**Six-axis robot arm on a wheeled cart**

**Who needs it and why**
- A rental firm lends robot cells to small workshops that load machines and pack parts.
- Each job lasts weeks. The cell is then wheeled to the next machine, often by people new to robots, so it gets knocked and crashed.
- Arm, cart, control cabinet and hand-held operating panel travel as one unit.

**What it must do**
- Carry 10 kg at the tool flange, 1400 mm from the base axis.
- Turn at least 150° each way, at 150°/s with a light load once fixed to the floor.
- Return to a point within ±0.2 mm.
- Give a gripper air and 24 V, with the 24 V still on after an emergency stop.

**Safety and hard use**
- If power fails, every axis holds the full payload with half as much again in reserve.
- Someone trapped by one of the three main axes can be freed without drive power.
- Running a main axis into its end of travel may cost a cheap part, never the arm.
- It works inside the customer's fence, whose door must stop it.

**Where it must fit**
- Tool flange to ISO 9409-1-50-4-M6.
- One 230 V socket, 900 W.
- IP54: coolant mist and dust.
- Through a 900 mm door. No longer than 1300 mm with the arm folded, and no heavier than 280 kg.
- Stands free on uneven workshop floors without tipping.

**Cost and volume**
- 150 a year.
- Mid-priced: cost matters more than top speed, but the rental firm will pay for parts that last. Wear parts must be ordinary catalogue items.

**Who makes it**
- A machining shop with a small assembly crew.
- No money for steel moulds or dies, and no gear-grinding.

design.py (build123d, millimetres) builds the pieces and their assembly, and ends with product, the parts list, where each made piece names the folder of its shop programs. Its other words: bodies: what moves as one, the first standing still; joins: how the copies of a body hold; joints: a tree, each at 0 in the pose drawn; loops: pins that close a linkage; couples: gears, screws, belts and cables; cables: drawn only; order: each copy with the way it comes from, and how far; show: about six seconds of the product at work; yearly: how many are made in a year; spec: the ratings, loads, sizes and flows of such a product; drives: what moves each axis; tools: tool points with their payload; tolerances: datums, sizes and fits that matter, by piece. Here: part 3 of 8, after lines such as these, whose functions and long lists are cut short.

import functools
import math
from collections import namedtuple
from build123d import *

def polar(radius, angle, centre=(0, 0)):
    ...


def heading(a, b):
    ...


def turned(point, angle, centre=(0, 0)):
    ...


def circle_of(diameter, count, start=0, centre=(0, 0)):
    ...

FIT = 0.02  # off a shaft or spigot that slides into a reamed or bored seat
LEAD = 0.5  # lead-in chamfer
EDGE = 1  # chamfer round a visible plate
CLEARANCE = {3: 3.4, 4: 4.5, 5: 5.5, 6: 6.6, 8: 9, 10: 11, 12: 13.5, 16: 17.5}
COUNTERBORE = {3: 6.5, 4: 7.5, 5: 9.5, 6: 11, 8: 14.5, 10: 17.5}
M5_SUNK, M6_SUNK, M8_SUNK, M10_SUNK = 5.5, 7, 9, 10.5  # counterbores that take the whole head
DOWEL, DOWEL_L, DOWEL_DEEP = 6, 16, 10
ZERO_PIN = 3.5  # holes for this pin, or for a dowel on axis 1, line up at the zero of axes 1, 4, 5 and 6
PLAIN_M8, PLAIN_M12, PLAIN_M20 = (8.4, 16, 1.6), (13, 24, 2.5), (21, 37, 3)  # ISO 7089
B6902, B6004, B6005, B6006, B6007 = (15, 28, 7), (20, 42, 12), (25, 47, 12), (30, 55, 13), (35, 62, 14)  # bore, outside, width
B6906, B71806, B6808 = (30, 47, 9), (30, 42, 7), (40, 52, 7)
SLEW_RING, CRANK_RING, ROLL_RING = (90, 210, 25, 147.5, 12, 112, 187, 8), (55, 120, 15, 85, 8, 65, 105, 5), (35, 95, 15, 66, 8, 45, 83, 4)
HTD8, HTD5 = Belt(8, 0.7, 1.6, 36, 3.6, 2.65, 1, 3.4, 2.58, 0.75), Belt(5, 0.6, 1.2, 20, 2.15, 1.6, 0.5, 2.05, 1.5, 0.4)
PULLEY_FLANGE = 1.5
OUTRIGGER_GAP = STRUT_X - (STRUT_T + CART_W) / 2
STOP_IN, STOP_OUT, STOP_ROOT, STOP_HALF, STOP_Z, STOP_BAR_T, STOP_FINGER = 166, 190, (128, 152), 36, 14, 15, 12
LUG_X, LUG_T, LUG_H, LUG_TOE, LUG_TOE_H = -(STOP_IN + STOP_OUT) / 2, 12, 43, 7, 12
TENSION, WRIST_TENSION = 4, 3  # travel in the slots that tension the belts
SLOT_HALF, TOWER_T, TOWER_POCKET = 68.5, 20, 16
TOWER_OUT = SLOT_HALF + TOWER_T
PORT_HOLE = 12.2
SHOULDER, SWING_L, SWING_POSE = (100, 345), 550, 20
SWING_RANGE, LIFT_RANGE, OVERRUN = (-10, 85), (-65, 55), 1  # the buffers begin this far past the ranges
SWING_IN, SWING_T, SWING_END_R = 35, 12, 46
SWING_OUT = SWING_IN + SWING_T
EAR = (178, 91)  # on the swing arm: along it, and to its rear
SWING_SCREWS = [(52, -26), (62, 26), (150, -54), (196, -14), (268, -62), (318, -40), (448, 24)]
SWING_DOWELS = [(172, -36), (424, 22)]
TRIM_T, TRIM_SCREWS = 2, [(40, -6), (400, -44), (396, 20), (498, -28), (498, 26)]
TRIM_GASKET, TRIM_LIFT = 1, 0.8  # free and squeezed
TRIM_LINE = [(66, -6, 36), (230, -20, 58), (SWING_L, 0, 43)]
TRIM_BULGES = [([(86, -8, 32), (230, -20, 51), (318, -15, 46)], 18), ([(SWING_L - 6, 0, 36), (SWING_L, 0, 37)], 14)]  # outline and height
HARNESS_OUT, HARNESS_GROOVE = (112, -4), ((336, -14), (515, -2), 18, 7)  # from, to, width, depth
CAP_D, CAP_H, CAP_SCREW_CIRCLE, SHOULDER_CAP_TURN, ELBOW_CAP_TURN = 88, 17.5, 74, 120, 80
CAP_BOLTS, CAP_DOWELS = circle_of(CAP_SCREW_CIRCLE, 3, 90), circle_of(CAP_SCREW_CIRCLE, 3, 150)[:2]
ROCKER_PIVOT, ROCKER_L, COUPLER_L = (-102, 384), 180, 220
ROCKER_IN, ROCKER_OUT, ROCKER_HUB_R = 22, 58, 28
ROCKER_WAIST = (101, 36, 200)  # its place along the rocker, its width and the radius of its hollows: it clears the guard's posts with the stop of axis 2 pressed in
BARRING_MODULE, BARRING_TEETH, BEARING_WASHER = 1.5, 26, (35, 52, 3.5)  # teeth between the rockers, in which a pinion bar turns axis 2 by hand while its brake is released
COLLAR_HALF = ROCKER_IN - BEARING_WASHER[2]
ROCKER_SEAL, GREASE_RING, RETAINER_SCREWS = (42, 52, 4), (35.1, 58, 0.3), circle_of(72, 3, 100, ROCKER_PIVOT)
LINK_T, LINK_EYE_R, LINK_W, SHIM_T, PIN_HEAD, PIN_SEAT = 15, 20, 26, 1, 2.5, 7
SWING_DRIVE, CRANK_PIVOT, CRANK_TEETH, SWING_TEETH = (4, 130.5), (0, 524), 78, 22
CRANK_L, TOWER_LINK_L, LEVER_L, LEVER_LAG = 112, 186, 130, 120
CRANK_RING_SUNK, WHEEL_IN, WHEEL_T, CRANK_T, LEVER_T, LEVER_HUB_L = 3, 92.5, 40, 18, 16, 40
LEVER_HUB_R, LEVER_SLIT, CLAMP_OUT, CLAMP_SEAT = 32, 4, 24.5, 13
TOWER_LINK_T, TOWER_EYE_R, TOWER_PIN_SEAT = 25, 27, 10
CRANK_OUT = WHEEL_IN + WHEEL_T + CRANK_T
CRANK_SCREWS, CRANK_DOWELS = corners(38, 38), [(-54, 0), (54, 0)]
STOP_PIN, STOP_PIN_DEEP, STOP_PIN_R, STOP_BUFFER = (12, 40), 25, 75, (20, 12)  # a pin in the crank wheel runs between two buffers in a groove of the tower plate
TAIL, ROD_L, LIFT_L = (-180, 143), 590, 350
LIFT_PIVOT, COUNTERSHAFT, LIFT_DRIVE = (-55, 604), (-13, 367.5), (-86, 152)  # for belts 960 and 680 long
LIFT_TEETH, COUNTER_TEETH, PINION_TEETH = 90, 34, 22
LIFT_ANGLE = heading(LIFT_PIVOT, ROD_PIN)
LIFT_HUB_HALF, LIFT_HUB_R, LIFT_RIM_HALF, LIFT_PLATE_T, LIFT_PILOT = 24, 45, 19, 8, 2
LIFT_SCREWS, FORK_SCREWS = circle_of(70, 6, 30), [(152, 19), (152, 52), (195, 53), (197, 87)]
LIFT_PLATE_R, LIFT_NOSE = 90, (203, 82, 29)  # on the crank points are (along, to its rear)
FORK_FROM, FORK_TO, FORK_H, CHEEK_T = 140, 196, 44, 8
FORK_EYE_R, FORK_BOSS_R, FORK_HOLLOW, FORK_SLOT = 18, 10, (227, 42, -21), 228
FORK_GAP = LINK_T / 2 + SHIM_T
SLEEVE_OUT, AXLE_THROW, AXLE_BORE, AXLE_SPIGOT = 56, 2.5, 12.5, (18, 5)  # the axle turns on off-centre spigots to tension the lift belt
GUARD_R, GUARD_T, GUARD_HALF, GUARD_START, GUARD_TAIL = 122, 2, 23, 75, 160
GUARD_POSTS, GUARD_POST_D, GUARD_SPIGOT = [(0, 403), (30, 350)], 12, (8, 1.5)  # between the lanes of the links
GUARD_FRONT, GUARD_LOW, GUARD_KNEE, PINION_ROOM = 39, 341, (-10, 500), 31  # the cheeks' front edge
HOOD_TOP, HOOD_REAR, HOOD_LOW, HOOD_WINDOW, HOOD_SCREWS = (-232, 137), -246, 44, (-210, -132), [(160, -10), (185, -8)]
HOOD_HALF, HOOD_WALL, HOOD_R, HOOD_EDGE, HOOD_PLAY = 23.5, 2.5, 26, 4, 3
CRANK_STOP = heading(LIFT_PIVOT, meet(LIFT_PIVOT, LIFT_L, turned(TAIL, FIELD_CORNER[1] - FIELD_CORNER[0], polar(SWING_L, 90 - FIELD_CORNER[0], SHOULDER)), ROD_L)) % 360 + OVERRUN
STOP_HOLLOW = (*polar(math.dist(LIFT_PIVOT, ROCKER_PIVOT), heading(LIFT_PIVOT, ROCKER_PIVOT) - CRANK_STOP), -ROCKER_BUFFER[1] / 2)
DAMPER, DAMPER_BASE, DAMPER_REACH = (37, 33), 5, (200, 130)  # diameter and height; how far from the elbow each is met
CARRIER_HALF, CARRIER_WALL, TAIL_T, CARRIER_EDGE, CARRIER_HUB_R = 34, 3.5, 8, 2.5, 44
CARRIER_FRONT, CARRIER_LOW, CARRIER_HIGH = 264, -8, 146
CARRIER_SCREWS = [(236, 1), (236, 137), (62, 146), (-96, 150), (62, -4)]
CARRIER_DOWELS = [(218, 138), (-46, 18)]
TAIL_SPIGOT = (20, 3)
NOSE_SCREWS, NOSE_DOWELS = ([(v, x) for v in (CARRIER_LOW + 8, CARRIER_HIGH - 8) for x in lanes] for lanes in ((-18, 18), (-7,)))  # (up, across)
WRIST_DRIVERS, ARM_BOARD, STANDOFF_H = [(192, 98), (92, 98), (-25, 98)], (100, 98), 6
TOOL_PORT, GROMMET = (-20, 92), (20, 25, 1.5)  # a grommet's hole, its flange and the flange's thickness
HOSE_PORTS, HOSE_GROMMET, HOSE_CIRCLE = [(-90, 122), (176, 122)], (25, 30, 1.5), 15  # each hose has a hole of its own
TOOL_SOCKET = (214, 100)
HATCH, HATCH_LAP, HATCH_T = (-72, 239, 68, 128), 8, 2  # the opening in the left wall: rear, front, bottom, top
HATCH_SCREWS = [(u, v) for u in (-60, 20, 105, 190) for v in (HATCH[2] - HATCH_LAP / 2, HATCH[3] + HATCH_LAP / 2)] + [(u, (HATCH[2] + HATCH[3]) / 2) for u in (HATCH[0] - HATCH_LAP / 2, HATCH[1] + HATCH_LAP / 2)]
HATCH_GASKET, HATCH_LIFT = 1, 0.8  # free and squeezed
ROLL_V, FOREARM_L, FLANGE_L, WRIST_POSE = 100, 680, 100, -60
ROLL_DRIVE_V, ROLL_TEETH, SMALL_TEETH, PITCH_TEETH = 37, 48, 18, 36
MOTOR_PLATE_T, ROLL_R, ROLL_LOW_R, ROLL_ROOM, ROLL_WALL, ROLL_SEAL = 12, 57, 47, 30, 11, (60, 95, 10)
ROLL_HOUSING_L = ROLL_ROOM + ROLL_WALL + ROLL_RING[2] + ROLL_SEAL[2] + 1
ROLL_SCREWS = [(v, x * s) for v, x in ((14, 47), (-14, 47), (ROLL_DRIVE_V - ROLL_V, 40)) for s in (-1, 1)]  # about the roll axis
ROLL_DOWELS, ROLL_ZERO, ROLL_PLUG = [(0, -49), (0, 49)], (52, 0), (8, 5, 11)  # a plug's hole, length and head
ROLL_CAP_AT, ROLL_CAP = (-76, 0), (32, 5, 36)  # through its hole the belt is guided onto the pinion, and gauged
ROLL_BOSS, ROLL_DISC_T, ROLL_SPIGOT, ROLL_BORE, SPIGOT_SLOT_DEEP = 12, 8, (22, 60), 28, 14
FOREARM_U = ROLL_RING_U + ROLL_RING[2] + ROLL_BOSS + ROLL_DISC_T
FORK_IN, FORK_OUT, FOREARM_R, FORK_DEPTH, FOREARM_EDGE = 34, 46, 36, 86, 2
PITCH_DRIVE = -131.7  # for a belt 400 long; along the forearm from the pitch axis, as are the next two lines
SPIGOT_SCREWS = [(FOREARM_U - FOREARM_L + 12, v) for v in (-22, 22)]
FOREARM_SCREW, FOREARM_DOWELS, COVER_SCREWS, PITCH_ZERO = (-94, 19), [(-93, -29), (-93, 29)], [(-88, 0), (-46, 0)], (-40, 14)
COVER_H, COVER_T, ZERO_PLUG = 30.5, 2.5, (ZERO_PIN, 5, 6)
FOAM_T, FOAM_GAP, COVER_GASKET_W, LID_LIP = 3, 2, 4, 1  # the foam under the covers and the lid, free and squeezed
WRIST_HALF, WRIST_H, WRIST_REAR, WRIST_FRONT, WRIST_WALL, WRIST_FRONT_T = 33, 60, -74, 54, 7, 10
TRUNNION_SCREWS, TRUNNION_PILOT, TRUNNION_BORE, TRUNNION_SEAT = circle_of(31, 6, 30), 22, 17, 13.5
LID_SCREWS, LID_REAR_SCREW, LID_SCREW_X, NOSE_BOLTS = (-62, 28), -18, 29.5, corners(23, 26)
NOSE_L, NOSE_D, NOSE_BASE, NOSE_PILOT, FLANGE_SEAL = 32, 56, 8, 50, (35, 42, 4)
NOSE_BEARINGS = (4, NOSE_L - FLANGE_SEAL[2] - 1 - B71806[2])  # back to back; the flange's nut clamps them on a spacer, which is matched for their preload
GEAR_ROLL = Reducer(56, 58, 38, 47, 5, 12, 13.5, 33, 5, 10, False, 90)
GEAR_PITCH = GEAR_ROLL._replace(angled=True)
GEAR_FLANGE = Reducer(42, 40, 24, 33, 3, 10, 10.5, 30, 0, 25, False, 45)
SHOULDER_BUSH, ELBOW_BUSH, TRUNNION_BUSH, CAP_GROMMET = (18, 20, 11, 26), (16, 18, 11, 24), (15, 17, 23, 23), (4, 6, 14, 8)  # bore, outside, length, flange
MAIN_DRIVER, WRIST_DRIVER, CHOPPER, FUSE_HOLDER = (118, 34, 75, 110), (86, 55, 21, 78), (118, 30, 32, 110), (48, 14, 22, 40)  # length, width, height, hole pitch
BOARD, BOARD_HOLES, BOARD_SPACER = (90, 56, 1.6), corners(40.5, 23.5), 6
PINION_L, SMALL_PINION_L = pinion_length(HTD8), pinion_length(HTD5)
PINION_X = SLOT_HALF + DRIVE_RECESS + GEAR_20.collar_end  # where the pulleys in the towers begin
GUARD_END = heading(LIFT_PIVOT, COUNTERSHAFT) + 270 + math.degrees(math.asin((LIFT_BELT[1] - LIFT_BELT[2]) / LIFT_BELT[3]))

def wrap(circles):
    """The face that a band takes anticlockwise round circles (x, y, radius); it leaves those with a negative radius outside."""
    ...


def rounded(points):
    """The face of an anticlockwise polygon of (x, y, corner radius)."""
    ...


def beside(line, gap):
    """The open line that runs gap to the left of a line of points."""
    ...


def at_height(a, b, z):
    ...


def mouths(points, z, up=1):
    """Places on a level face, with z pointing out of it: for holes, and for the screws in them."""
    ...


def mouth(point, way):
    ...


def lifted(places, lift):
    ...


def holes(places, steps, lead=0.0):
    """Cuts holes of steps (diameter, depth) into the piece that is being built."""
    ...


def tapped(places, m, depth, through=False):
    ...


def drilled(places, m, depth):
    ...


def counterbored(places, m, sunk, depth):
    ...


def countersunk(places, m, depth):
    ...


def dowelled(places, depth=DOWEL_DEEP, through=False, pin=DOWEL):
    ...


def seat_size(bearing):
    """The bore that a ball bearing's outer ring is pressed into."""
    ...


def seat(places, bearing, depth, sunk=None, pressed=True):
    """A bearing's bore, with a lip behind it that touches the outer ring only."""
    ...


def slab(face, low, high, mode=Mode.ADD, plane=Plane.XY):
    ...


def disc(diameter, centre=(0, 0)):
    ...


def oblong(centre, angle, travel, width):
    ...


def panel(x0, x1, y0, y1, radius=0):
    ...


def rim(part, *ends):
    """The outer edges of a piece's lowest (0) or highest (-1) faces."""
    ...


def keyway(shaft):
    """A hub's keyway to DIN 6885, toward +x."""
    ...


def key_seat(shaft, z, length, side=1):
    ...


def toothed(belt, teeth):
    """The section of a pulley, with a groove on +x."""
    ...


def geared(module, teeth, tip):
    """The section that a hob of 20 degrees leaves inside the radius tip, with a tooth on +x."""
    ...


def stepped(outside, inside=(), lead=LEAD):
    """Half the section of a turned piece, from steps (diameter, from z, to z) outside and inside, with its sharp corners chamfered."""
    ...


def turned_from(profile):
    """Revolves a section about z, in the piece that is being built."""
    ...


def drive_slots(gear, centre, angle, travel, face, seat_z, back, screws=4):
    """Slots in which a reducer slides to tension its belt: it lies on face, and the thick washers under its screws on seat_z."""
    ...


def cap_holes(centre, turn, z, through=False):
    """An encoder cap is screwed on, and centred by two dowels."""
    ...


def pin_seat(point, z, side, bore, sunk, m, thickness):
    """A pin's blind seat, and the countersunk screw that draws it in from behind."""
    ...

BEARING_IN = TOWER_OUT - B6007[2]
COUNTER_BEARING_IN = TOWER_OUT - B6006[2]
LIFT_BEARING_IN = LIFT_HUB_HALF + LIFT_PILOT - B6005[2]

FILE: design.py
# Shims, picked at assembly to leave 0.05 to 0.1 of end play, lie inside each bearing of the shoulder shaft, and on each side of the countershaft's pinion
SPACERS = {  # outside, bore, length
    "shoulder": (42, 35.1, BEARING_IN - SHIM_T - SWING_OUT),
    "rocker": (ROCKER_SEAL[0], 35.1, BEARING_IN - ROCKER_OUT),
    "lever": (40, 35.1, CRANK_OUT - LEVER_T - TOWER_OUT - GREASE_RING[2]),
    "elbow": (35, 30.1, SWING_OUT - B6906[2] - CARRIER_HALF),
    "flange": (34, 30.1, NOSE_BEARINGS[1] - NOSE_BEARINGS[0] - B71806[2]),
    "counter": (36, 30.1, COUNTER_BEARING_IN - SHIM_T - PINION_L / 2),
    "pulley": (36, 30.1, PINION_X - TOWER_OUT),
    "wheel": (31, 25.1, 2 * LIFT_BEARING_IN),
    "sleeve": (31, 25.1, SLEEVE_OUT - LIFT_HUB_HALF - LIFT_PILOT),
    "collar": (31, 25.1, SLOT_HALF - SLEEVE_OUT),
    "outrigger": (25, 9, OUTRIGGER_GAP),
}


def spacer_section(name):
    outside, bore, length = SPACERS[name]
    return stepped([(outside, 0, length)], [(bore, 0, length)], 0.3)


def make_spacer(name):
    with BuildPart() as spacer:
        turned_from(spacer_section(name))
    return spacer.part


TAIL_SPACER_L, TAIL_SPIGOT_L = CARRIER_HALF - TAIL_T - PLAIN_M20[2] - FORK_GAP, PLAIN_M20[2] + TAIL_SPIGOT[1] - LEAD
TAIL_SPACER = stepped([(26, 0, TAIL_SPACER_L), (TAIL_SPIGOT[0] + FIT, TAIL_SPACER_L, TAIL_SPACER_L + TAIL_SPIGOT_L)], [(15.1, 0, TAIL_SPACER_L + TAIL_SPIGOT_L)])


def make_tail_spacer():
    """Its spigot is pressed into the tail plate, through a washer."""
    with BuildPart() as spacer:
        turned_from(TAIL_SPACER)
    return spacer.part


END_WASHER_T = 8
END_WASHER = stepped([(43, 0, END_WASHER_T)], [(CLEARANCE[12], 0, END_WASHER_T)], 0.3)


def make_end_washer():
    with BuildPart() as washer:
        turned_from(END_WASHER)
    return washer.part


ROCKER_SHAFT_ENDS = (LEAD - (CRANK_OUT - LEVER_T + LEVER_HUB_L), TOWER_OUT - LEAD)
COLLAR_D = BARRING_MODULE * (BARRING_TEETH + 2)
ROCKER_SHAFT = stepped([(B6007[0] - FIT, ROCKER_SHAFT_ENDS[0], -COLLAR_HALF), (COLLAR_D, -COLLAR_HALF, COLLAR_HALF), (B6007[0] - FIT, COLLAR_HALF, ROCKER_SHAFT_ENDS[1])])
LEVER_KEY_L, ROCKER_KEY_L = 36, 32
LEVER_KEY, ROCKER_KEYS = -(CRANK_OUT - LEVER_T + LEVER_HUB_L / 2), [s * (ROCKER_IN + ROCKER_OUT) / 2 for s in (-1, 1)]


def make_rocker_shaft(hobbed=True):
    with BuildPart() as shaft:
        turned_from(ROCKER_SHAFT)
        if hobbed:
            slab(disc(COLLAR_D + 2) - geared(BARRING_MODULE, BARRING_TEETH, COLLAR_D / 2 + LEAD), -COLLAR_HALF, COLLAR_HALF, Mode.SUBTRACT)
        key_seat(B6007[0], LEVER_KEY, LEVER_KEY_L, -1)
        for z in ROCKER_KEYS:
            key_seat(B6007[0], z, ROCKER_KEY_L)
        for end, z in zip((-1, 1), ROCKER_SHAFT_ENDS):
            tapped(mouths([(0, 0)], z, end), 12, 20)
    return shaft.part


def make_rocker(broached=True):
    """z is the distance from the robot's middle."""
    (along, width, radius), hub = ROCKER_WAIST, (0, 0, ROCKER_HUB_R)
    below, above = ((along, s * (width / 2 + radius), -radius) for s in (-1, 1))
    outline = wrap([hub, below, (ROCKER_L, 0, LINK_EYE_R), above])
    with BuildPart() as rocker:
        slab(outline, SWING_IN, SWING_OUT)
        slab(outline & wrap([hub, (ROCKER_L / 2, 0, (ROCKER_HUB_R + LINK_EYE_R) / 2)]), SWING_OUT, ROCKER_OUT)
        slab(disc(2 * ROCKER_HUB_R), ROCKER_IN, SWING_IN)
        chamfer(rim(rocker, 0, -1), EDGE)
        holes(mouths([(0, 0)], ROCKER_IN, -1), [(B6007[0], ROCKER_OUT - ROCKER_IN)], LEAD)
        if broached:
            slab(keyway(B6007[0]), ROCKER_IN, ROCKER_OUT, Mode.SUBTRACT)
        pin_seat((ROCKER_L, 0), SWING_OUT, 1, B6902[0], PIN_SEAT, 6, SWING_T)
    return rocker.part


LEVER_TIP = polar(LEVER_L, 180 - LEVER_LAG)
LEVER_CLAMPS = [mouth((-CLAMP_OUT, -CLAMP_SEAT, -k * LEVER_HUB_L / 4), (0, -1, 0)) for k in (1, 3)]

def make_lever(broached=True, slit=True):
    """Its hub stands toward -z, and two screws clamp it on the shaft; the key, on +x, clocks it and backs the clamp."""
    hub, ears = (0, 0, LEVER_HUB_R), [(-CLAMP_OUT - 5, s * (CLAMP_SEAT - 1), 6) for s in (1, -1)]
    with BuildPart() as lever:
        slab(wrap([hub, (*LEVER_TIP, 22), *ears]), -LEVER_T, 0)
        slab(wrap([hub, *ears]), -LEVER_HUB_L, -LEVER_T)
        holes(mouths([(0, 0)], 0), [(B6007[0], LEVER_HUB_L)], LEAD)
        if broached:
            slab(keyway(B6007[0]), -LEVER_HUB_L, 0, Mode.SUBTRACT)
        if slit:
            slab(panel(-LEVER_L, 0, -LEVER_SLIT / 2, LEVER_SLIT / 2), -LEVER_HUB_L, 0, Mode.SUBTRACT)
            holes(lifted(LEVER_CLAMPS, LEVER_HUB_R), [(COUNTERBORE[10], LEVER_HUB_R), (CLEARANCE[10], LEVER_HUB_R + CLAMP_SEAT), (10, 3 * LEVER_HUB_R)])
        pin_seat(LEVER_TIP, -LEVER_T, -1, B6004[0], TOWER_PIN_SEAT, 8, LEVER_T)
    return lever.part


WHEEL_BOSS = TOWER_OUT - CRANK_RING_SUNK + CRANK_RING[2] - WHEEL_IN
WHEEL_SCREW_GRIP, WHEEL_WEB = 12, 20


def make_crank_wheel(section=toothed):
    with BuildPart() as wheel:
        slab(section(HTD8, CRANK_TEETH), 0, WHEEL_T)
        slab(wrap([(0, 0, 89), (69, -32, 14), (STOP_PIN_R, 0, -12), (69, 32, 14)]), 0, WHEEL_T - WHEEL_WEB, Mode.SUBTRACT)
        slab(disc(76), WHEEL_BOSS, WHEEL_T - WHEEL_WEB)
        slab(disc(CRANK_RING[0] - FIT), WHEEL_BOSS - 4, WHEEL_BOSS)
        holes(mouths([(0, 0)], WHEEL_T), [(46, WHEEL_T)])
        holes(mouths([polar(69, s * a) for s in (-1, 1) for a in (72, 108, 160)], WHEEL_T), [(36, WHEEL_T)])
        counterbored(mouths(circle_of(CRANK_RING[5], 8), WHEEL_T), 5, WHEEL_T - WHEEL_BOSS - WHEEL_SCREW_GRIP, WHEEL_T)
        tapped(mouths(CRANK_SCREWS, WHEEL_T), 8, WHEEL_WEB, through=True)
        dowelled(mouths(CRANK_DOWELS, WHEEL_T))
        holes(mouths([(STOP_PIN_R, 0)], 0, -1), [(STOP_PIN[0], STOP_PIN_DEEP)], LEAD)
    return wheel.part


def make_crank():
    a, b, c, d = CRANK_SCREWS
    with BuildPart() as crank:
        slab(wrap([(*a, 13), (*c, 13), (CRANK_L, 0, 22), (*d, 13), (*b, 13), (*CRANK_DOWELS[0], 10)]), 0, CRANK_T)
        holes(mouths([(0, 0)], CRANK_T), [(64, CRANK_T)])
        counterbored(mouths(CRANK_SCREWS, CRANK_T), 8, M8_SUNK, CRANK_T)
        dowelled(mouths(CRANK_DOWELS, 0, -1), CRANK_T, through=True)
        pin_seat((CRANK_L, 0), CRANK_T, 1, B6004[0], TOWER_PIN_SEAT, 8, CRANK_T)
    return crank.part


COUNTER_ENDS = (-TOWER_OUT, PINION_X + PINION_L - LEAD)
COUNTER_SECTION = stepped([(B6006[0] - FIT, *COUNTER_ENDS)])
COUNTER_KEY_L, COUNTER_KEYS, COUNTER_TAP_DEEP = 36, [0, PINION_X + PINION_L / 2], 20


def make_countershaft():
    """It has no shoulder to notch it, and is drawn out to the right, with its bearing, when the lift belt is renewed."""
    with BuildPart() as shaft:
        turned_from(COUNTER_SECTION)
        for z in COUNTER_KEYS:
            key_seat(B6006[0], z, COUNTER_KEY_L)
        for end, z in zip((-1, 1), COUNTER_ENDS):
            tapped(mouths([(0, 0)], z, end), 12, COUNTER_TAP_DEEP)
    return shaft.part


AXLE_END = SLOT_HALF + AXLE_SPIGOT[1]
AXLE_MOUTHS = mouths([(AXLE_THROW, 0)], AXLE_END) + mouths([(AXLE_THROW, 0)], -AXLE_END, -1)
AXLE_BAR_HOLE = mouth((-SPACERS["collar"][0] / 2, 0, (SLEEVE_OUT + SLOT_HALF) / 2), (-1, 0, 0))  # for the bar that turns it


def axle_section(left=LEAD - SLOT_HALF, right=SLOT_HALF):
    return stepped([(B6005[0] - FIT, left, SLEEVE_OUT), (SPACERS["collar"][0], SLEEVE_OUT, right)])


def make_lift_axle():
    with BuildPart() as axle:
        turned_from(axle_section())
        slab(disc(AXLE_SPIGOT[0] - FIT, (AXLE_THROW, 0)), -AXLE_END, AXLE_END)
        chamfer(rim(axle, 0, -1), LEAD)
        holes(AXLE_MOUTHS, [(AXLE_BORE, AXLE_END)])
        holes([AXLE_BAR_HOLE], [(6, 16)])
    return axle.part


def make_lift_wheel(section=toothed):
    with BuildPart() as wheel:
        slab(section(HTD8, LIFT_TEETH), -LIFT_RIM_HALF, LIFT_RIM_HALF)
        for side in (-1, 1):
            slab(disc(208), *sorted((side * 4, side * LIFT_RIM_HALF)), Mode.SUBTRACT)
        slab(disc(2 * LIFT_HUB_R), -LIFT_HUB_HALF, LIFT_HUB_HALF)
        holes(mouths(circle_of(148, 6), 4), [(50, 8)])
        for side in (-1, 1):
            holes(mouths([(0, 0)], side * LIFT_HUB_HALF, side), [(seat_size(B6005), 2 * LIFT_HUB_HALF)], LEAD)  # the crank's plates keep the bearings in
            tapped(mouths(LIFT_SCREWS, side * LIFT_HUB_HALF, side), 6, 14)
    return wheel.part


def make_lift_plate(side):
    """side: 1 right, -1 left. The inner face lies on z = 0."""
    out = side * LIFT_PLATE_T
    with BuildPart() as plate:
        slab(wrap([(0, 0, LIFT_PLATE_R), LIFT_NOSE, STOP_HOLLOW]), *sorted((0, out)))
        chamfer(rim(plate, -1 if side > 0 else 0), EDGE)
        seat(mouths([(0, 0)], 0, -side), B6005, LIFT_PLATE_T, LIFT_PILOT, pressed=False)
        countersunk(mouths(LIFT_SCREWS, out, side), 6, LIFT_PLATE_T)
        countersunk(mouths(FORK_SCREWS, out, side), 8, LIFT_PLATE_T)
    return plate.part


FORK_HALF = FORK_GAP + CHEEK_T


def over_plates(gap=0):
    """What lies beyond the upper edge of the crank's plates, or gap further out."""
    return Rot(0, 0, -LIFT_ANGLE) * panel(-LIFT_L - FORK_H, 0, LIFT_PLATE_R + gap, LIFT_L)


def make_lift_fork(slotted=True):
    """Its root fills the room between the crank's plates; the rest is as wide as its cheeks."""
    h = FORK_H / 2
    with BuildPart() as fork:
        slab(wrap([(FORK_FROM + 4, 4 - h, 4), (FORK_TO, 4 - h, 4), (LIFT_L, 0, FORK_EYE_R), FORK_HOLLOW, (*FORK_SCREWS[3], FORK_BOSS_R), (*FORK_SCREWS[1], FORK_BOSS_R)]), -LIFT_HUB_HALF, LIFT_HUB_HALF)
        for side in (-1, 1):
            slab(over_plates(), *sorted((side * FORK_HALF, side * LIFT_HUB_HALF)), Mode.SUBTRACT)
            tapped(mouths(FORK_SCREWS, side * LIFT_HUB_HALF, side), 8, 15)
            tapped(mouths(HOOD_SCREWS, side * FORK_HALF, side), 4, 11)
        if slotted:
            slab(oblong((LIFT_L, 0), 0, 2 * (LIFT_L - FORK_SLOT - FORK_GAP), 2 * FORK_GAP), -FORK_H, FORK_H, Mode.SUBTRACT, Plane.XZ)
            slab(wrap([(LIFT_L + 11, 0, FORK_GAP - 0.1), (LIFT_L + 2 * h, 0, FORK_GAP + 5)]), -FORK_H, FORK_H, Mode.SUBTRACT, Plane.XZ)  # the rod's lead-in
        holes(mouths([(LIFT_L, 0)], FORK_HALF), [(B6902[0], 2 * FORK_HALF)], LEAD)
    return fork.part


def hood_form(wall=0.0):
    """The hood's outside, or with wall its inside. It runs on below the hood."""
    line = [(0, -wall), (0, HOOD_TOP[1]), HOOD_TOP, at_height(HOOD_TOP, (HOOD_REAR, HOOD_LOW), -wall)]
    with BuildPart() as form:
        slab(rounded([(*p, r - wall) for p, r in zip(beside(line, wall), (5, 5, HOOD_R, 5))]), wall - HOOD_HALF, HOOD_HALF - wall)
        fillet(rim(form, 0, -1), HOOD_EDGE - wall)
    return form.part


def make_crank_hood():
    """It slides down over the fork, and covers the gap between the fork's root and the belt's guard."""
    on_crank, tail = Rot(0, 0, LIFT_ANGLE), GUARD_END + 90 - CRANK_STOP + LIFT_ANGLE
    reach, rear = (c + FORK_BOSS_R + EDGE for c in FORK_SCREWS[3])
    with BuildPart() as hood:
        add(hood_form())
        add(hood_form(HOOD_WALL), mode=Mode.SUBTRACT)
        split(bisect_by=Plane.XZ.offset(-HOOD_LOW), keep=Keep.BOTTOM)
        slab(oblong(polar(GUARD_TAIL / 2, tail), tail, GUARD_TAIL, 2 * (GUARD_R + GUARD_T + HOOD_PLAY)), -HOOD_HALF, HOOD_HALF, Mode.SUBTRACT)  # for the guard, with the crank on its stop
        slab(on_crank * (panel(0, reach, -FORK_H, rear, 4) - over_plates(EDGE)), -HOOD_HALF, HOOD_HALF, Mode.SUBTRACT)
        slab(panel(*HOOD_WINDOW, HOOD_LOW, HOOD_TOP[1]), -FORK_HALF - LEAD, FORK_HALF + LEAD, Mode.SUBTRACT)
        for side in (-1, 1):
            slab(on_crank * wrap([(*p, 6) for p in HOOD_SCREWS]), *sorted((side * FORK_HALF, side * HOOD_HALF)))
            countersunk([on_crank * at for at in mouths(HOOD_SCREWS, side * HOOD_HALF, side)], 4, HOOD_HALF - FORK_HALF)
    return hood.part


GUARD_CORNER = polar(GUARD_TAIL, GUARD_END + 90, polar(GUARD_R, GUARD_END, LIFT_PIVOT))


def make_guard_cheek():
    """It is open to the front at the wheel's hub, and below at the pinion, and so goes on from the rear."""
    inner = LIFT_HUB_R + 4
    over_hub, under_hub = polar(inner, 90, LIFT_PIVOT), polar(inner, 270, LIFT_PIVOT)
    over_pinion, before_pinion = polar(PINION_ROOM, 90, COUNTERSHAFT), polar(PINION_ROOM, 0, COUNTERSHAFT)
    with BuildPart() as cheek:
        with BuildSketch():
            with BuildLine():
                ThreePointArc(*(polar(GUARD_R, a, LIFT_PIVOT) for a in (GUARD_START, 150, GUARD_END)))
                Polyline(polar(GUARD_R, GUARD_END, LIFT_PIVOT), GUARD_CORNER, over_pinion)
                ThreePointArc(over_pinion, polar(PINION_ROOM, 45, COUNTERSHAFT), before_pinion)
                Polyline(before_pinion, (before_pinion[0], GUARD_LOW), (GUARD_FRONT, GUARD_LOW), (GUARD_FRONT, GUARD_KNEE[1]), (GUARD_KNEE[0], under_hub[1]), under_hub)
                ThreePointArc(under_hub, polar(inner, 180, LIFT_PIVOT), over_hub)
                Line(over_hub, polar(GUARD_R, GUARD_START, LIFT_PIVOT))
            make_face()
        extrude(amount=GUARD_T)
        holes(mouths(GUARD_POSTS, GUARD_T), [(GUARD_SPIGOT[0] + 0.1, GUARD_T)])
    return cheek.part


def make_guard_band():
    inner, outer = ([polar(r, a, LIFT_PIVOT) for a in (GUARD_START, 150, GUARD_END)] for r in (GUARD_R, GUARD_R + GUARD_T))
    with BuildPart() as band:
        with BuildSketch():
            with BuildLine():
                ThreePointArc(*inner)
                Polyline(inner[2], GUARD_CORNER, polar(GUARD_T, GUARD_END, GUARD_CORNER), outer[2])
                ThreePointArc(*outer[::-1])
                Line(outer[0], inner[0])
            make_face()
        extrude(amount=GUARD_HALF, both=True)
    return band.part


GUARD_POST_L, GUARD_POST_TAP = SLOT_HALF - GUARD_HALF, 14
GUARD_POST = stepped([(GUARD_SPIGOT[0], -GUARD_SPIGOT[1], 0), (GUARD_POST_D, 0, GUARD_POST_L)], lead=0.3)


def make_guard_post():
    """Its spigot places it on the cheek for welding."""
    with BuildPart() as post:
        turned_from(GUARD_POST)
        tapped(mouths([(0, 0)], GUARD_POST_L), 6, GUARD_POST_TAP)
    return post.part


# ---------------------------------------------------------------- swing arm: x along it, y to its rear

SHAFT_STUB, NUT_PITCH, CABLE_SLOT = 9, 1.5, (10, 34)
SHOULDER_END = TOWER_OUT + SHAFT_STUB
SHOULDER_BORE, ELBOW_BORE = (20, 70), (18, 22)  # diameter, and where it ends
SHOULDER_RELIEFS = [(B6007[0] - 2.2, -TOWER_OUT - 1, 2 - TOWER_OUT), (B6007[0] - 2.2, TOWER_OUT - 2, TOWER_OUT + 1)]
ELBOW_RELIEF = (B6906[0] - 2.2, SWING_OUT - 2, SWING_OUT + 1)
SHOULDER_SHAFT = stepped([(B6007[0] - FIT, -SHOULDER_END, -TOWER_OUT - 1), SHOULDER_RELIEFS[0], (B6007[0] - FIT, 2 - TOWER_OUT, TOWER_OUT - 2), SHOULDER_RELIEFS[1], (B6007[0] - FIT, TOWER_OUT + 1, SHOULDER_END)])
ELBOW_AXLE = stepped([(36, -SWING_OUT - PIN_HEAD, -SWING_OUT), (B6906[0] - FIT, -SWING_OUT, SWING_OUT - 2), ELBOW_RELIEF, (B6906[0] - FIT, SWING_OUT + 1, SWING_OUT + SHAFT_STUB)])
SHOULDER_KEY, SHOULDER_SLOT_Z, ELBOW_SLOT_Z = (21, 22), -16, 0
MAGNET, MAGNET_SEAT = (6, 2.5), (20, 8)
MAGNET_HOLDER = stepped([(MAGNET_SEAT[0] - FIT, -MAGNET_SEAT[1], 0)])


def make_shoulder_shaft():
    """Hollow from the left for the harness; the magnet's holder sits in its right end."""
    with BuildPart() as shaft:
        turned_from(SHOULDER_SHAFT)
        holes(mouths([(0, 0)], -SHOULDER_END, -1), [(SHOULDER_BORE[0], SHOULDER_END + SHOULDER_BORE[1])], EDGE)
        slab(oblong((0, SHOULDER_SLOT_Z), 90, CABLE_SLOT[1] - CABLE_SLOT[0], CABLE_SLOT[0]), 0, B6007[0], Mode.SUBTRACT, Plane.YZ)
        key_seat(B6007[0], *SHOULDER_KEY)
        holes(mouths([(0, 0)], SHOULDER_END), [MAGNET_SEAT], LEAD)
    return shaft.part


def make_elbow_axle():
    with BuildPart() as axle:
        turned_from(ELBOW_AXLE)
        holes(mouths([(0, 0)], -SWING_OUT - PIN_HEAD, -1), [(ELBOW_BORE[0], SWING_OUT + PIN_HEAD + ELBOW_BORE[1])], EDGE)
        slab(oblong((0, ELBOW_SLOT_Z), 90, CABLE_SLOT[1] - CABLE_SLOT[0], CABLE_SLOT[0]), 0, B6906[0], Mode.SUBTRACT, Plane.YZ)
        holes(mouths([(0, 0)], SWING_OUT + SHAFT_STUB), [MAGNET_SEAT], LEAD)
    return axle.part


def make_magnet_holder():
    """Keeps the shaft's steel 7 from the poles of the encoder's magnet, and 5.5 from its back."""
    with BuildPart() as holder:
        turned_from(MAGNET_HOLDER)
        holes(mouths([(0, 0)], 0), [(MAGNET[0] + 0.1, MAGNET[1])])
    return holder.part


SWING_POCKET, SWING_POCKETS = 7, [[(104, 36, 6), (200, 2, 6), (214, -10, 6), (300, -18, 6), (322, 6, 6), (322, 34, 6), (262, 38, 6), (200, 68, 6), (150, 66, 6)]]


def make_swing_plate(side):
    """side: 1 right, -1 left. The inner face lies on z = 0."""
    out = side * SWING_T
    with BuildPart() as plate:
        slab(wrap([(0, 0, SWING_END_R), (230, -20, 62), (SWING_L, 0, SWING_END_R), (290, 130, -84), (*EAR, 22)]), *sorted((0, out)))
        chamfer(rim(plate, 0, -1), EDGE)
        holes(mouths([(0, 0)], 0, -side), [(B6007[0], SWING_T)], LEAD)
        seat(mouths([(SWING_L, 0)], out, side), B6906, SWING_T)
        for pocket in SWING_POCKETS + CORE_WINDOWS[1:]:
            slab(rounded(pocket), *sorted((0, side * SWING_POCKET)), Mode.SUBTRACT)
        pin_seat(EAR, out, side, B6902[0], PIN_SEAT, 6, SWING_T)
        countersunk(mouths(SWING_SCREWS, out, side), 6, SWING_T)
        dowelled(mouths(SWING_DOWELS, 0, -side), SWING_T, through=True)
        if side > 0:
            cap_holes((SWING_L, 0), ELBOW_CAP_TURN, out, through=True)
        else:
            start, end, width, depth = HARNESS_GROOVE
            slab(oblong(HARNESS_OUT, 0, 44, 16), out, 0, Mode.SUBTRACT)  # the harness comes out under the trim
            slab(wrap([(*start, width / 2), (*end, width / 2)]), out, out + depth, Mode.SUBTRACT)
            tapped(mouths(TRIM_SCREWS, out, side), 4, SWING_T, through=True)
    return plate.part


CORE_WINDOWS = [
    [(8, -5, 0), (42, -5, 6), (62, -18, 6), (68, -42, 6), (138, -56, 6), (146, -38, 6), (182, -2, 6), (78, 29, 6), (70, 14, 6), (42, 5, 6), (8, 5, 0)],
    [(160, -60, 6), (232, -73, 6), (254, -70, 6), (262, -50, 6), (282, -54, 6), (302, -52, 6), (302, -28, 6), (280, -32, 60), (212, -14, 6), (190, -34, 6)],
]
CORE_HOLLOW, HORN_HALF, HORN_FROM, HORN_TOP = (285, 107, -132), 20, 34, 148  # the horn that carries the upper damper passes between the carrier's tail plates
ROD_ROOM = [(-230, -36), (-30, -36), (-126, 105), (-100, 190), (-230, 190)]  # between the tail plates; the carrier's rear wall runs from the second point to the third
REAR_WALL = heading(*ROD_ROOM[1:3]) + 90
# The dampers' seats: each is a point of the core's face, and the way that the face looks
ELBOW_STOPS = [(turned(point, end + s * OVERRUN - 90, (SWING_L, 0)), way + end + s * OVERRUN - 90) for s, end, (point, way) in zip((-1, 1), LIFT_RANGE, (
    ((DAMPER_REACH[0], CARRIER_LOW - DAMPER[1]), 90), (turned((turned(ROD_ROOM[1], -REAR_WALL)[0] + DAMPER[1], -DAMPER_REACH[1]), REAR_WALL), REAR_WALL + 180)))]
DAMPER_SEATS = [mouth((*point, 0), (*polar(1, way), 0)) for point, way in ELBOW_STOPS]
LUG_PAD = (STOP_OUT - STOP_IN, LUG_TOE_H - 1)


def make_swing_core():
    """The plates close its windows into boxes; its rear is hollowed round the lift wheel."""
    (low, low_way), (high, high_way) = ELBOW_STOPS
    end, top = high[0], (HORN_TOP - high[1] - 4)
    seats = [(*turned((-6, -26), low_way, low), 6), (*turned((-6, (end - 16 - low[0]) / -math.sin(math.radians(low_way))), low_way, low), 6),
             (*turned((-6, HORN_FROM - high[1] - 10), high_way, high), 6), (*turned((-4, top), high_way, high), 4), (*turned((-30, top), high_way, high), 4)]
    with BuildPart() as core:
        slab(wrap([(0, 0, 34), (230, -20, 58), *seats, CORE_HOLLOW, (70, 22, 14)]), -SWING_IN, SWING_IN)
        for window in CORE_WINDOWS:
            slab(rounded(window), -SWING_IN, SWING_IN, Mode.SUBTRACT)
        holes(mouths([(0, 0)], SWING_IN), [(B6007[0] + 0.2, 2 * SWING_IN)])
        for side in (-1, 1):
            slab(panel(CORE_HOLLOW[0], SWING_L, HORN_FROM, HORN_TOP + 10), *sorted((side * HORN_HALF, side * SWING_IN)), Mode.SUBTRACT)
            tapped(mouths(SWING_SCREWS, side * SWING_IN, side), 6, 15)
            dowelled(mouths(SWING_DOWELS, side * SWING_IN, side))
        tapped(DAMPER_SEATS, 6, 13)
    return core.part


def trim_bulge(circles, height, wall):
    """A bulge's outside, or with wall its inside; it stands toward -z."""
    slope = 0.4
    section = lambda z: Plane.XY.offset(z) * wrap([(x, y, r + slope * z - wall * math.hypot(1, slope)) for x, y, r in circles])
    with BuildPart() as bulge:
        loft([section(0), section(wall - height)], ruled=True)
        fillet(rim(bulge, 0), 5 - wall)
    return bulge.part


def make_trim():
    with BuildPart() as trim:
        slab(wrap(TRIM_LINE), -TRIM_T, 0)
        for circles, height in TRIM_BULGES:
            add(trim_bulge(circles, height, 0))
            add(trim_bulge(circles, height, TRIM_T), mode=Mode.SUBTRACT)
        drilled(mouths(TRIM_SCREWS, -TRIM_T, -1), 4, TRIM_T)
    return trim.part


def make_trim_gasket():
    with BuildPart() as gasket:
        slab(wrap(TRIM_LINE), -TRIM_GASKET, 0)
        for outline in [wrap([(x, y, r - TRIM_T) for x, y, r in circles]) for circles, _ in TRIM_BULGES] + [wrap([(*end, HARNESS_GROOVE[2] / 2) for end in HARNESS_GROOVE[:2]])]:
            slab(outline, -TRIM_GASKET, 0, Mode.SUBTRACT)
        drilled(mouths(TRIM_SCREWS, 0), 4, TRIM_GASKET)
    return gasket.part


ENCODER_SCREWS, CAP_T, CAP_ROOM, CAP_GRIP, CAP_LEAD = [(0, -11), (0, 11)], 3, 63, 8, 30
CAP_PORT = mouth((*polar(CAP_D / 2 + 1, CAP_LEAD), CAP_H - CAP_T - 3.5), (*polar(1, CAP_LEAD), 0))


def make_encoder_cap():
    with BuildPart() as cap:
        slab(disc(CAP_D), 0, CAP_H)
        chamfer(rim(cap, -1), 1.5 * EDGE)
        slab(disc(CAP_ROOM), 0, CAP_H - CAP_T, Mode.SUBTRACT)
        dowelled(mouths(CAP_DOWELS[:1], 0, -1), DOWEL_L - DOWEL_DEEP + 1)
        slab(oblong(CAP_DOWELS[1], heading(*CAP_DOWELS), 1.5, DOWEL + FIT), 0, DOWEL_L - DOWEL_DEEP + 1, Mode.SUBTRACT)  # the second dowel only clocks it
        counterbored(mouths(CAP_BOLTS, CAP_H), 4, CAP_H - CAP_GRIP, CAP_H)
        countersunk(mouths(ENCODER_SCREWS, CAP_H), 3, CAP_T)
        holes([CAP_PORT], [(CAP_GROMMET[1], (CAP_D - CAP_ROOM) / 2 + 2)])  # for the lead
    return cap.part


# ---------------------------------------------------------------- carrier arm: x along it, y up

CARRIER_ROOM = [(CARRIER_FRONT + 10, 7, 0), (CARRIER_FRONT + 10, 130, 0), (208, 130, 7), (196, 143, 7), (84, 149, 7), (72, 136, 7), (52, 136, 7), (40, 152, 7), (-76, 158, 7), (-88, 140, 7), (-106, 138, 7), (-117, 106, 8),
                (-62, 26, 7), (-44, 32, 7), (-6, 32, 6), (-6, 8, 0), (6, 8, 0), (6, 32, 6), (36, 32, 8), (52, 8, 7), (76, 8, 7), (88, -2, 7), (210, -2, 7), (224, 7, 7)]
WRIST_DRIVER_SCREWS = [(u + s * WRIST_DRIVER[3] / 2, v) for u, v in WRIST_DRIVERS for s in (-1, 1)]
ARM_BOARD_SCREWS = [(ARM_BOARD[0] + a, ARM_BOARD[1] + b) for a, b in BOARD_HOLES]
CARRIER_FLOOR = CARRIER_HALF - CARRIER_WALL
CARRIER_GRIP = 10


def carrier_front(points, side):
    return [mouth((CARRIER_FRONT, v, x), (1, 0, 0)) for v, x in points if x * side > 0]


def hatch_outline(lap):
    rear, front, low, high = HATCH
    return panel(rear - lap, front + lap, low - lap, high + lap, 6.5 + lap)


def make_carrier_half(side):
    """side: 1 right, -1 left. The joint face lies on z = 0."""
    out, span = side * CARRIER_HALF, lambda a, b: sorted((side * a, side * b))
    with BuildPart() as half:
        slab(wrap([(0, 0, CARRIER_HUB_R), (112, CARRIER_LOW - 120, -120), (CARRIER_FRONT - 4, CARRIER_LOW + 4, 4), (CARRIER_FRONT - 4, CARRIER_HIGH - 4, 4), (-100, 146, 20), (*TAIL, LINK_EYE_R)]), *span(0, CARRIER_HALF))
        chamfer(rim(half, -1 if side > 0 else 0), CARRIER_EDGE)
        slab(rounded([(*p, 0) for p in ROD_ROOM]), *span(0, CARRIER_HALF - TAIL_T), Mode.SUBTRACT)
        slab(rounded(CARRIER_ROOM), *span(0, CARRIER_FLOOR), Mode.SUBTRACT)
        holes(mouths([(0, 0)], out, side), [(B6906[0], CARRIER_HALF)], LEAD)
        holes(mouths([TAIL], out, side), [(21, PIN_HEAD), (B6902[0], TAIL_T)])
        dowelled(mouths(CARRIER_DOWELS, 0, -side), CARRIER_HALF if side > 0 else DOWEL_DEEP, through=side > 0)
        holes(mouths([TAIL], out - side * TAIL_T, -side), [TAIL_SPIGOT], LEAD)
        tapped(carrier_front(NOSE_SCREWS, side), 6, 15)
        if side > 0:
            counterbored(mouths(CARRIER_SCREWS, out), 5, CARRIER_HALF - CARRIER_GRIP, CARRIER_HALF)
            holes(mouths([TOOL_PORT], out), [(GROMMET[0], CARRIER_WALL)])
            holes(mouths(HOSE_PORTS, out), [(HOSE_GROMMET[0], CARRIER_WALL)])
            holes(mouths([TOOL_SOCKET], out), [(PORT_HOLE, CARRIER_WALL)])
            for point in ARM_BOARD_SCREWS:
                slab(disc(9, point), CARRIER_FLOOR - STANDOFF_H, CARRIER_FLOOR)
            tapped(mouths(ARM_BOARD_SCREWS, CARRIER_FLOOR - STANDOFF_H, -1), 3, 6.5)
        else:
            tapped(mouths(CARRIER_SCREWS, 0), 5, 12)
            dowelled(carrier_front(NOSE_DOWELS, side))
            slab(hatch_outline(0), out, -CARRIER_FLOOR, Mode.SUBTRACT)
            tapped(mouths(HATCH_SCREWS, out, side), 3, CARRIER_WALL, through=True)
    return half.part


def make_arm_hatch():
    """The wrist's drivers come out on it, and give their heat to it; the arm's board lies behind them."""
    plug = HATCH_LIFT + CARRIER_WALL
    with BuildPart() as hatch:
        slab(hatch_outline(HATCH_LAP), -HATCH_T, 0)
        chamfer(rim(hatch, 0), LEAD)
        slab(hatch_outline(-0.2), 0, plug)
        drilled(mouths(HATCH_SCREWS, 0), 3, HATCH_T)
        tapped(mouths(WRIST_DRIVER_SCREWS, plug), 3, plug + HATCH_T, through=True)
    return hatch.part


def make_hatch_gasket():
    with BuildPart() as gasket:
        slab(hatch_outline(HATCH_LAP) - hatch_outline(0), -HATCH_GASKET, 0)
        drilled(mouths(HATCH_SCREWS, 0), 3, HATCH_GASKET)
    return gasket.part


# ---------------------------------------------------------------- forearm and wrist

ROLL_DRIVE = (ROLL_DRIVE_V - ROLL_V, 0)  # about the roll axis x is up, and z points to the wrist
PLATE_SCREWS, PLATE_DOWELS = ([(v - ROLL_V, x) for v, x in points] for points in (NOSE_SCREWS, NOSE_DOWELS))
ROLL_DRIVE_SCREWS = circle_of(GEAR_ROLL.circle, 4, GEAR_ROLL.first_screw, ROLL_DRIVE)[:3]  # those that a key reaches past the roll bearing


def roll_outline():
    return wrap([(0, 0, ROLL_R), (ROLL_DRIVE[0] - 2, 0, ROLL_LOW_R)])

def make_motor_plate():
    """Dowels place it on the carrier, and the roll housing on it; the drive is pushed down its slots, through the hatch, to tension the roll belt."""
    with BuildPart() as plate:
        slab(roll_outline(), 0, MOTOR_PLATE_T)
        chamfer(rim(plate, 0), 2 * EDGE)
        drive_slots(GEAR_ROLL, ROLL_DRIVE, 0, WRIST_TENSION, 0, MOTOR_PLATE_T - M5_SUNK, MOTOR_PLATE_T, len(ROLL_DRIVE_SCREWS))
        holes(mouths([(0, 0)], MOTOR_PLATE_T), [(40, MOTOR_PLATE_T)], EDGE)
        countersunk(mouths(PLATE_SCREWS, MOTOR_PLATE_T), 6, MOTOR_PLATE_T)
        drilled(mouths(ROLL_SCREWS, 0, -1), 5, MOTOR_PLATE_T)
        dowelled(mouths(PLATE_DOWELS + ROLL_DOWELS, 0, -1), MOTOR_PLATE_T, through=True)
    return plate.part


def make_roll_housing():
    with BuildPart() as housing:
        slab(roll_outline(), 0, ROLL_ROOM + 5)
        chamfer(rim(housing, 0), EDGE)
        slab(disc(2 * ROLL_R), ROLL_ROOM + 5, ROLL_HOUSING_L)
        slab(wrap([(0, 0, 42), (ROLL_DRIVE[0] - 8, 0, 31)]), 0, ROLL_ROOM, Mode.SUBTRACT)
        holes(mouths([(0, 0)], ROLL_HOUSING_L), [(ROLL_RING[1], ROLL_HOUSING_L - ROLL_ROOM - ROLL_WALL), (ROLL_RING[3] + 7, ROLL_HOUSING_L - ROLL_ROOM)], LEAD)
        tapped(mouths(circle_of(ROLL_RING[6], 8, 22.5), ROLL_ROOM + ROLL_WALL), 4, 7)
        tapped(mouths(ROLL_SCREWS, 0, -1), 5, 15)
        dowelled(mouths(ROLL_DOWELS, 0, -1))
        holes(mouths(ROLL_DRIVE_SCREWS[::2], ROLL_ROOM + 5), [(ROLL_PLUG[0] + 0.1, 5)])
        holes(mouths([ROLL_CAP_AT], ROLL_ROOM + 5), [(ROLL_CAP[0], 5)])
        dowelled(mouths([ROLL_ZERO], ROLL_HOUSING_L), 6, pin=ZERO_PIN)
    return housing.part


ROLL_BOLTS, RING_GRIP = circle_of(ROLL_RING[5], 8, 22.5), 13.5
ROLL_PULLEY_FROM = GEAR_ROLL.collar_end + PULLEY_FLANGE - MOTOR_PLATE_T - ROLL_ROOM - ROLL_WALL  # z = 0 lies on the bearing
SMALL_FACE = HTD5.width + 2


def make_roll_pulley(section=toothed):
    """Its flange carries the belt onto the open end of the pinion; that and the pinion's flange keep the belt on."""
    teeth_to = ROLL_PULLEY_FROM + SMALL_FACE
    with BuildPart() as pulley:
        slab(section(HTD5, ROLL_TEETH), ROLL_PULLEY_FROM, teeth_to)
        slab(disc(80), teeth_to, teeth_to + PULLEY_FLANGE)
        slab(disc(57), teeth_to + PULLEY_FLANGE, 0)
        slab(disc(ROLL_RING[0] - FIT), 0, 4)
        chamfer(rim(pulley, -1), LEAD)
        holes(mouths([(0, 0)], ROLL_PULLEY_FROM, -1), [(ROLL_BORE, 4 - ROLL_PULLEY_FROM)], EDGE)
        counterbored(mouths(ROLL_BOLTS, ROLL_PULLEY_FROM, -1), 4, -ROLL_PULLEY_FROM - RING_GRIP, -ROLL_PULLEY_FROM)
    return pulley.part


ROLL_FACE = ROLL_BOSS + ROLL_DISC_T
SPIGOT_TAPS = [mouth((v, s * FORK_IN, ROLL_FACE + u + FOREARM_L - FOREARM_U), (0, s, 0)) for s in (-1, 1) for u, v in SPIGOT_SCREWS]


def make_roll_flange():
    length, height = ROLL_SPIGOT
    with BuildPart() as flange:
        turned_from(stepped([(ROLL_RING[0] - FIT, -4, 0), (ROLL_SEAL[0], 0, ROLL_BOSS), (2 * ROLL_R, ROLL_BOSS, ROLL_FACE)]))
        slab(panel(FIT - height / 2, height / 2 - FIT, -FORK_IN, FORK_IN, 2), ROLL_FACE, ROLL_FACE + length)
        slab(panel(-ROLL_BORE / 2 - 1, ROLL_BORE / 2 + 1, -ROLL_R, ROLL_R), ROLL_FACE + length - SPIGOT_SLOT_DEEP, ROLL_FACE + length, Mode.SUBTRACT)  # the leads turn aside here
        holes(mouths([(0, 0)], -4, -1), [(ROLL_BORE, ROLL_FACE + length + 4)], EDGE)
        counterbored(mouths(ROLL_BOLTS, ROLL_FACE + length), 4, ROLL_FACE + length - RING_GRIP, ROLL_FACE + length)
        tapped(SPIGOT_TAPS, 6, 15)
        dowelled(mouths([ROLL_ZERO], ROLL_FACE), ROLL_DISC_T, through=True, pin=ZERO_PIN)
    return flange.part


PITCH_WALL = PITCH_DRIVE + ROLL_SPIGOT[1] / 2 + 1
PITCH_JACK, PITCH_JACK_L = mouth((-FORK_DEPTH, 0, FORK_IN / 2), (1, 0, 0)), 16  # its screw pushes the drive back to tension the pitch belt


def make_forearm_half():
    """The pitch axis is z; turned over, the same piece is the other half."""
    rear, inner, (u, v) = FOREARM_U - FOREARM_L, ROLL_SPIGOT[1] / 2, FOREARM_SCREW
    with BuildPart() as half:
        slab(wrap([(rear + 3, 3 - FOREARM_R, 3), (0, 0, FOREARM_R), (rear + 3, FOREARM_R - 3, 3)]), 0, FORK_OUT)
        chamfer(rim(half, -1), FOREARM_EDGE)
        slab(panel(-FORK_DEPTH, FORK_DEPTH, -FORK_OUT, FORK_OUT), 0, FORK_IN, Mode.SUBTRACT)
        slab(panel(rear - 20, PITCH_WALL, -inner, inner, 6), 0, FORK_IN, Mode.SUBTRACT)
        slab(panel(rear + 30, PITCH_DRIVE - inner - 6, -inner + 2, inner - 2, 10), FORK_IN, FORK_OUT - 4, Mode.SUBTRACT)
        seat(mouths([(0, 0)], FORK_OUT), B6808, FORK_OUT - FORK_IN)
        drive_slots(GEAR_PITCH, (PITCH_DRIVE, 0), 0, WRIST_TENSION, FORK_IN, FORK_OUT - M5_SUNK, FORK_OUT)
        countersunk(mouths(SPIGOT_SCREWS, FORK_OUT), 6, FORK_OUT - FORK_IN)
        counterbored(mouths([(u, v)], FORK_OUT), 5, M5_SUNK, FORK_OUT)
        tapped(mouths([(u, -v)], 0, -1), 5, 12)
        tapped(mouths(COVER_SCREWS, FORK_OUT), 4, 8)
        dowelled(mouths(FOREARM_DOWELS, 0, -1), DOWEL_L / 2 + 1)
        tapped([PITCH_JACK], 5, -FORK_DEPTH - PITCH_WALL, through=True)
        dowelled(mouths([PITCH_ZERO], FORK_OUT), FORK_OUT - FORK_IN, through=True, pin=ZERO_PIN)
    return half.part


COVER_GRIP = 10


def cover_outline(inset):
    return wrap([(u, 0, FOREARM_R - FOREARM_EDGE - inset) for u in (PITCH_DRIVE - 6, 0)])


def make_wrist_cover():
    """It stands on its bosses, which set the squeeze of the gasket under its rim."""
    def form(wall):
        with BuildPart() as solid:
            loft([Plane.XY.offset(FOAM_GAP) * cover_outline(wall), Plane.XY.offset(COVER_H - wall) * cover_outline(wall + 0.5)], ruled=True)
            fillet(rim(solid, -1), 5.5 - wall)
        return solid.part

    outside, inside = form(0), form(COVER_T)
    with BuildPart() as cover:
        add(outside)
        add(inside, mode=Mode.SUBTRACT)
        for point in COVER_SCREWS:
            slab(disc(12, point), 0, COVER_H - 1)
        counterbored(mouths(COVER_SCREWS, COVER_H), 4, COVER_H - COVER_GRIP, COVER_H)
    return cover.part


def make_cover_gasket():
    with BuildPart() as gasket:
        slab(cover_outline(0) - cover_outline(COVER_GASKET_W), 0, FOAM_T)
    return gasket.part


JOURNAL = FORK_OUT - WRIST_HALF  # a trunnion's z = 0 lies on the wrist body
PITCH_TEETH_FROM = FORK_IN + GEAR_ROLL.collar_end + PULLEY_FLANGE - WRIST_HALF
TRUNNION_L = JOURNAL + SHIM_T + 5  # a shim under its flange, picked at assembly, sets the play of both bearings
TRUNNION_STEP = (TRUNNION_PILOT - FIT, -3, 0)
TRUNNION = stepped([TRUNNION_STEP, (B6808[0] - FIT, 0, JOURNAL + SHIM_T), (43, JOURNAL + SHIM_T, TRUNNION_L)], [(TRUNNION_BORE, -3, TRUNNION_L)])


def make_trunnion():
    with BuildPart() as trunnion:
        turned_from(TRUNNION)
        counterbored(mouths(TRUNNION_SCREWS, TRUNNION_L), 4, TRUNNION_L - TRUNNION_SEAT, TRUNNION_L)
    return trunnion.part


def make_pitch_pulley(section=toothed):
    top = PITCH_TEETH_FROM + SMALL_FACE
    with BuildPart() as pulley:
        turned_from(stepped([TRUNNION_STEP, (B6808[0] - FIT, 0, PITCH_TEETH_FROM)], lead=0.3))
        slab(disc(43), JOURNAL, PITCH_TEETH_FROM)
        slab(section(HTD5, PITCH_TEETH), PITCH_TEETH_FROM, top)
        holes(mouths([(0, 0)], top), [(TRUNNION_BORE, top + 3)])
        counterbored(mouths(TRUNNION_SCREWS, top), 4, top - TRUNNION_SEAT, top)
    return pulley.part


WRIST_FACE = Location(Plane((WRIST_FRONT, 0, 0), x_dir=(0, 1, 0), z_dir=(1, 0, 0)))
LID_TAPS = [mouth((w, WRIST_H / 2, s * LID_SCREW_X), (0, 1, 0)) for w in LID_SCREWS for s in (-1, 1)] + [mouth((WRIST_REAR, LID_REAR_SCREW, s * LID_SCREW_X), (-1, 0, 0)) for s in (-1, 1)]


def make_wrist_body():
    """The pitch axis is z, and x points to the flange."""
    room, front = WRIST_HALF - WRIST_WALL, lambda points, z=0: [WRIST_FACE * m for m in mouths(points, z)]
    with BuildPart() as body:
        slab(panel(WRIST_REAR, WRIST_FRONT, -WRIST_H / 2, WRIST_H / 2), -WRIST_HALF, WRIST_HALF)
        slab(panel(WRIST_REAR - 20, WRIST_FRONT - WRIST_FRONT_T, -room, room, 6), -WRIST_H, WRIST_H / 2 - WRIST_WALL, Mode.SUBTRACT, Plane.XZ)
        for side in (-1, 1):
            holes(mouths([(0, 0)], side * WRIST_HALF, side), [(TRUNNION_PILOT, WRIST_WALL)], LEAD)
            tapped(mouths(TRUNNION_SCREWS, side * WRIST_HALF, side), 4, WRIST_WALL, through=True)
        holes(front([(0, 0)]), [(NOSE_PILOT, 2.5), (GEAR_FLANGE.pilot, WRIST_FRONT_T)], LEAD)
        countersunk(front(circle_of(GEAR_FLANGE.circle, 4, 45), -2.5), 3, WRIST_FRONT_T - 2.5)
        tapped(front(NOSE_BOLTS), 4, 7.2)
        tapped(LID_TAPS, 3, 7)
        dowelled(mouths([PITCH_ZERO], WRIST_HALF), 4, pin=ZERO_PIN)
    return body.part
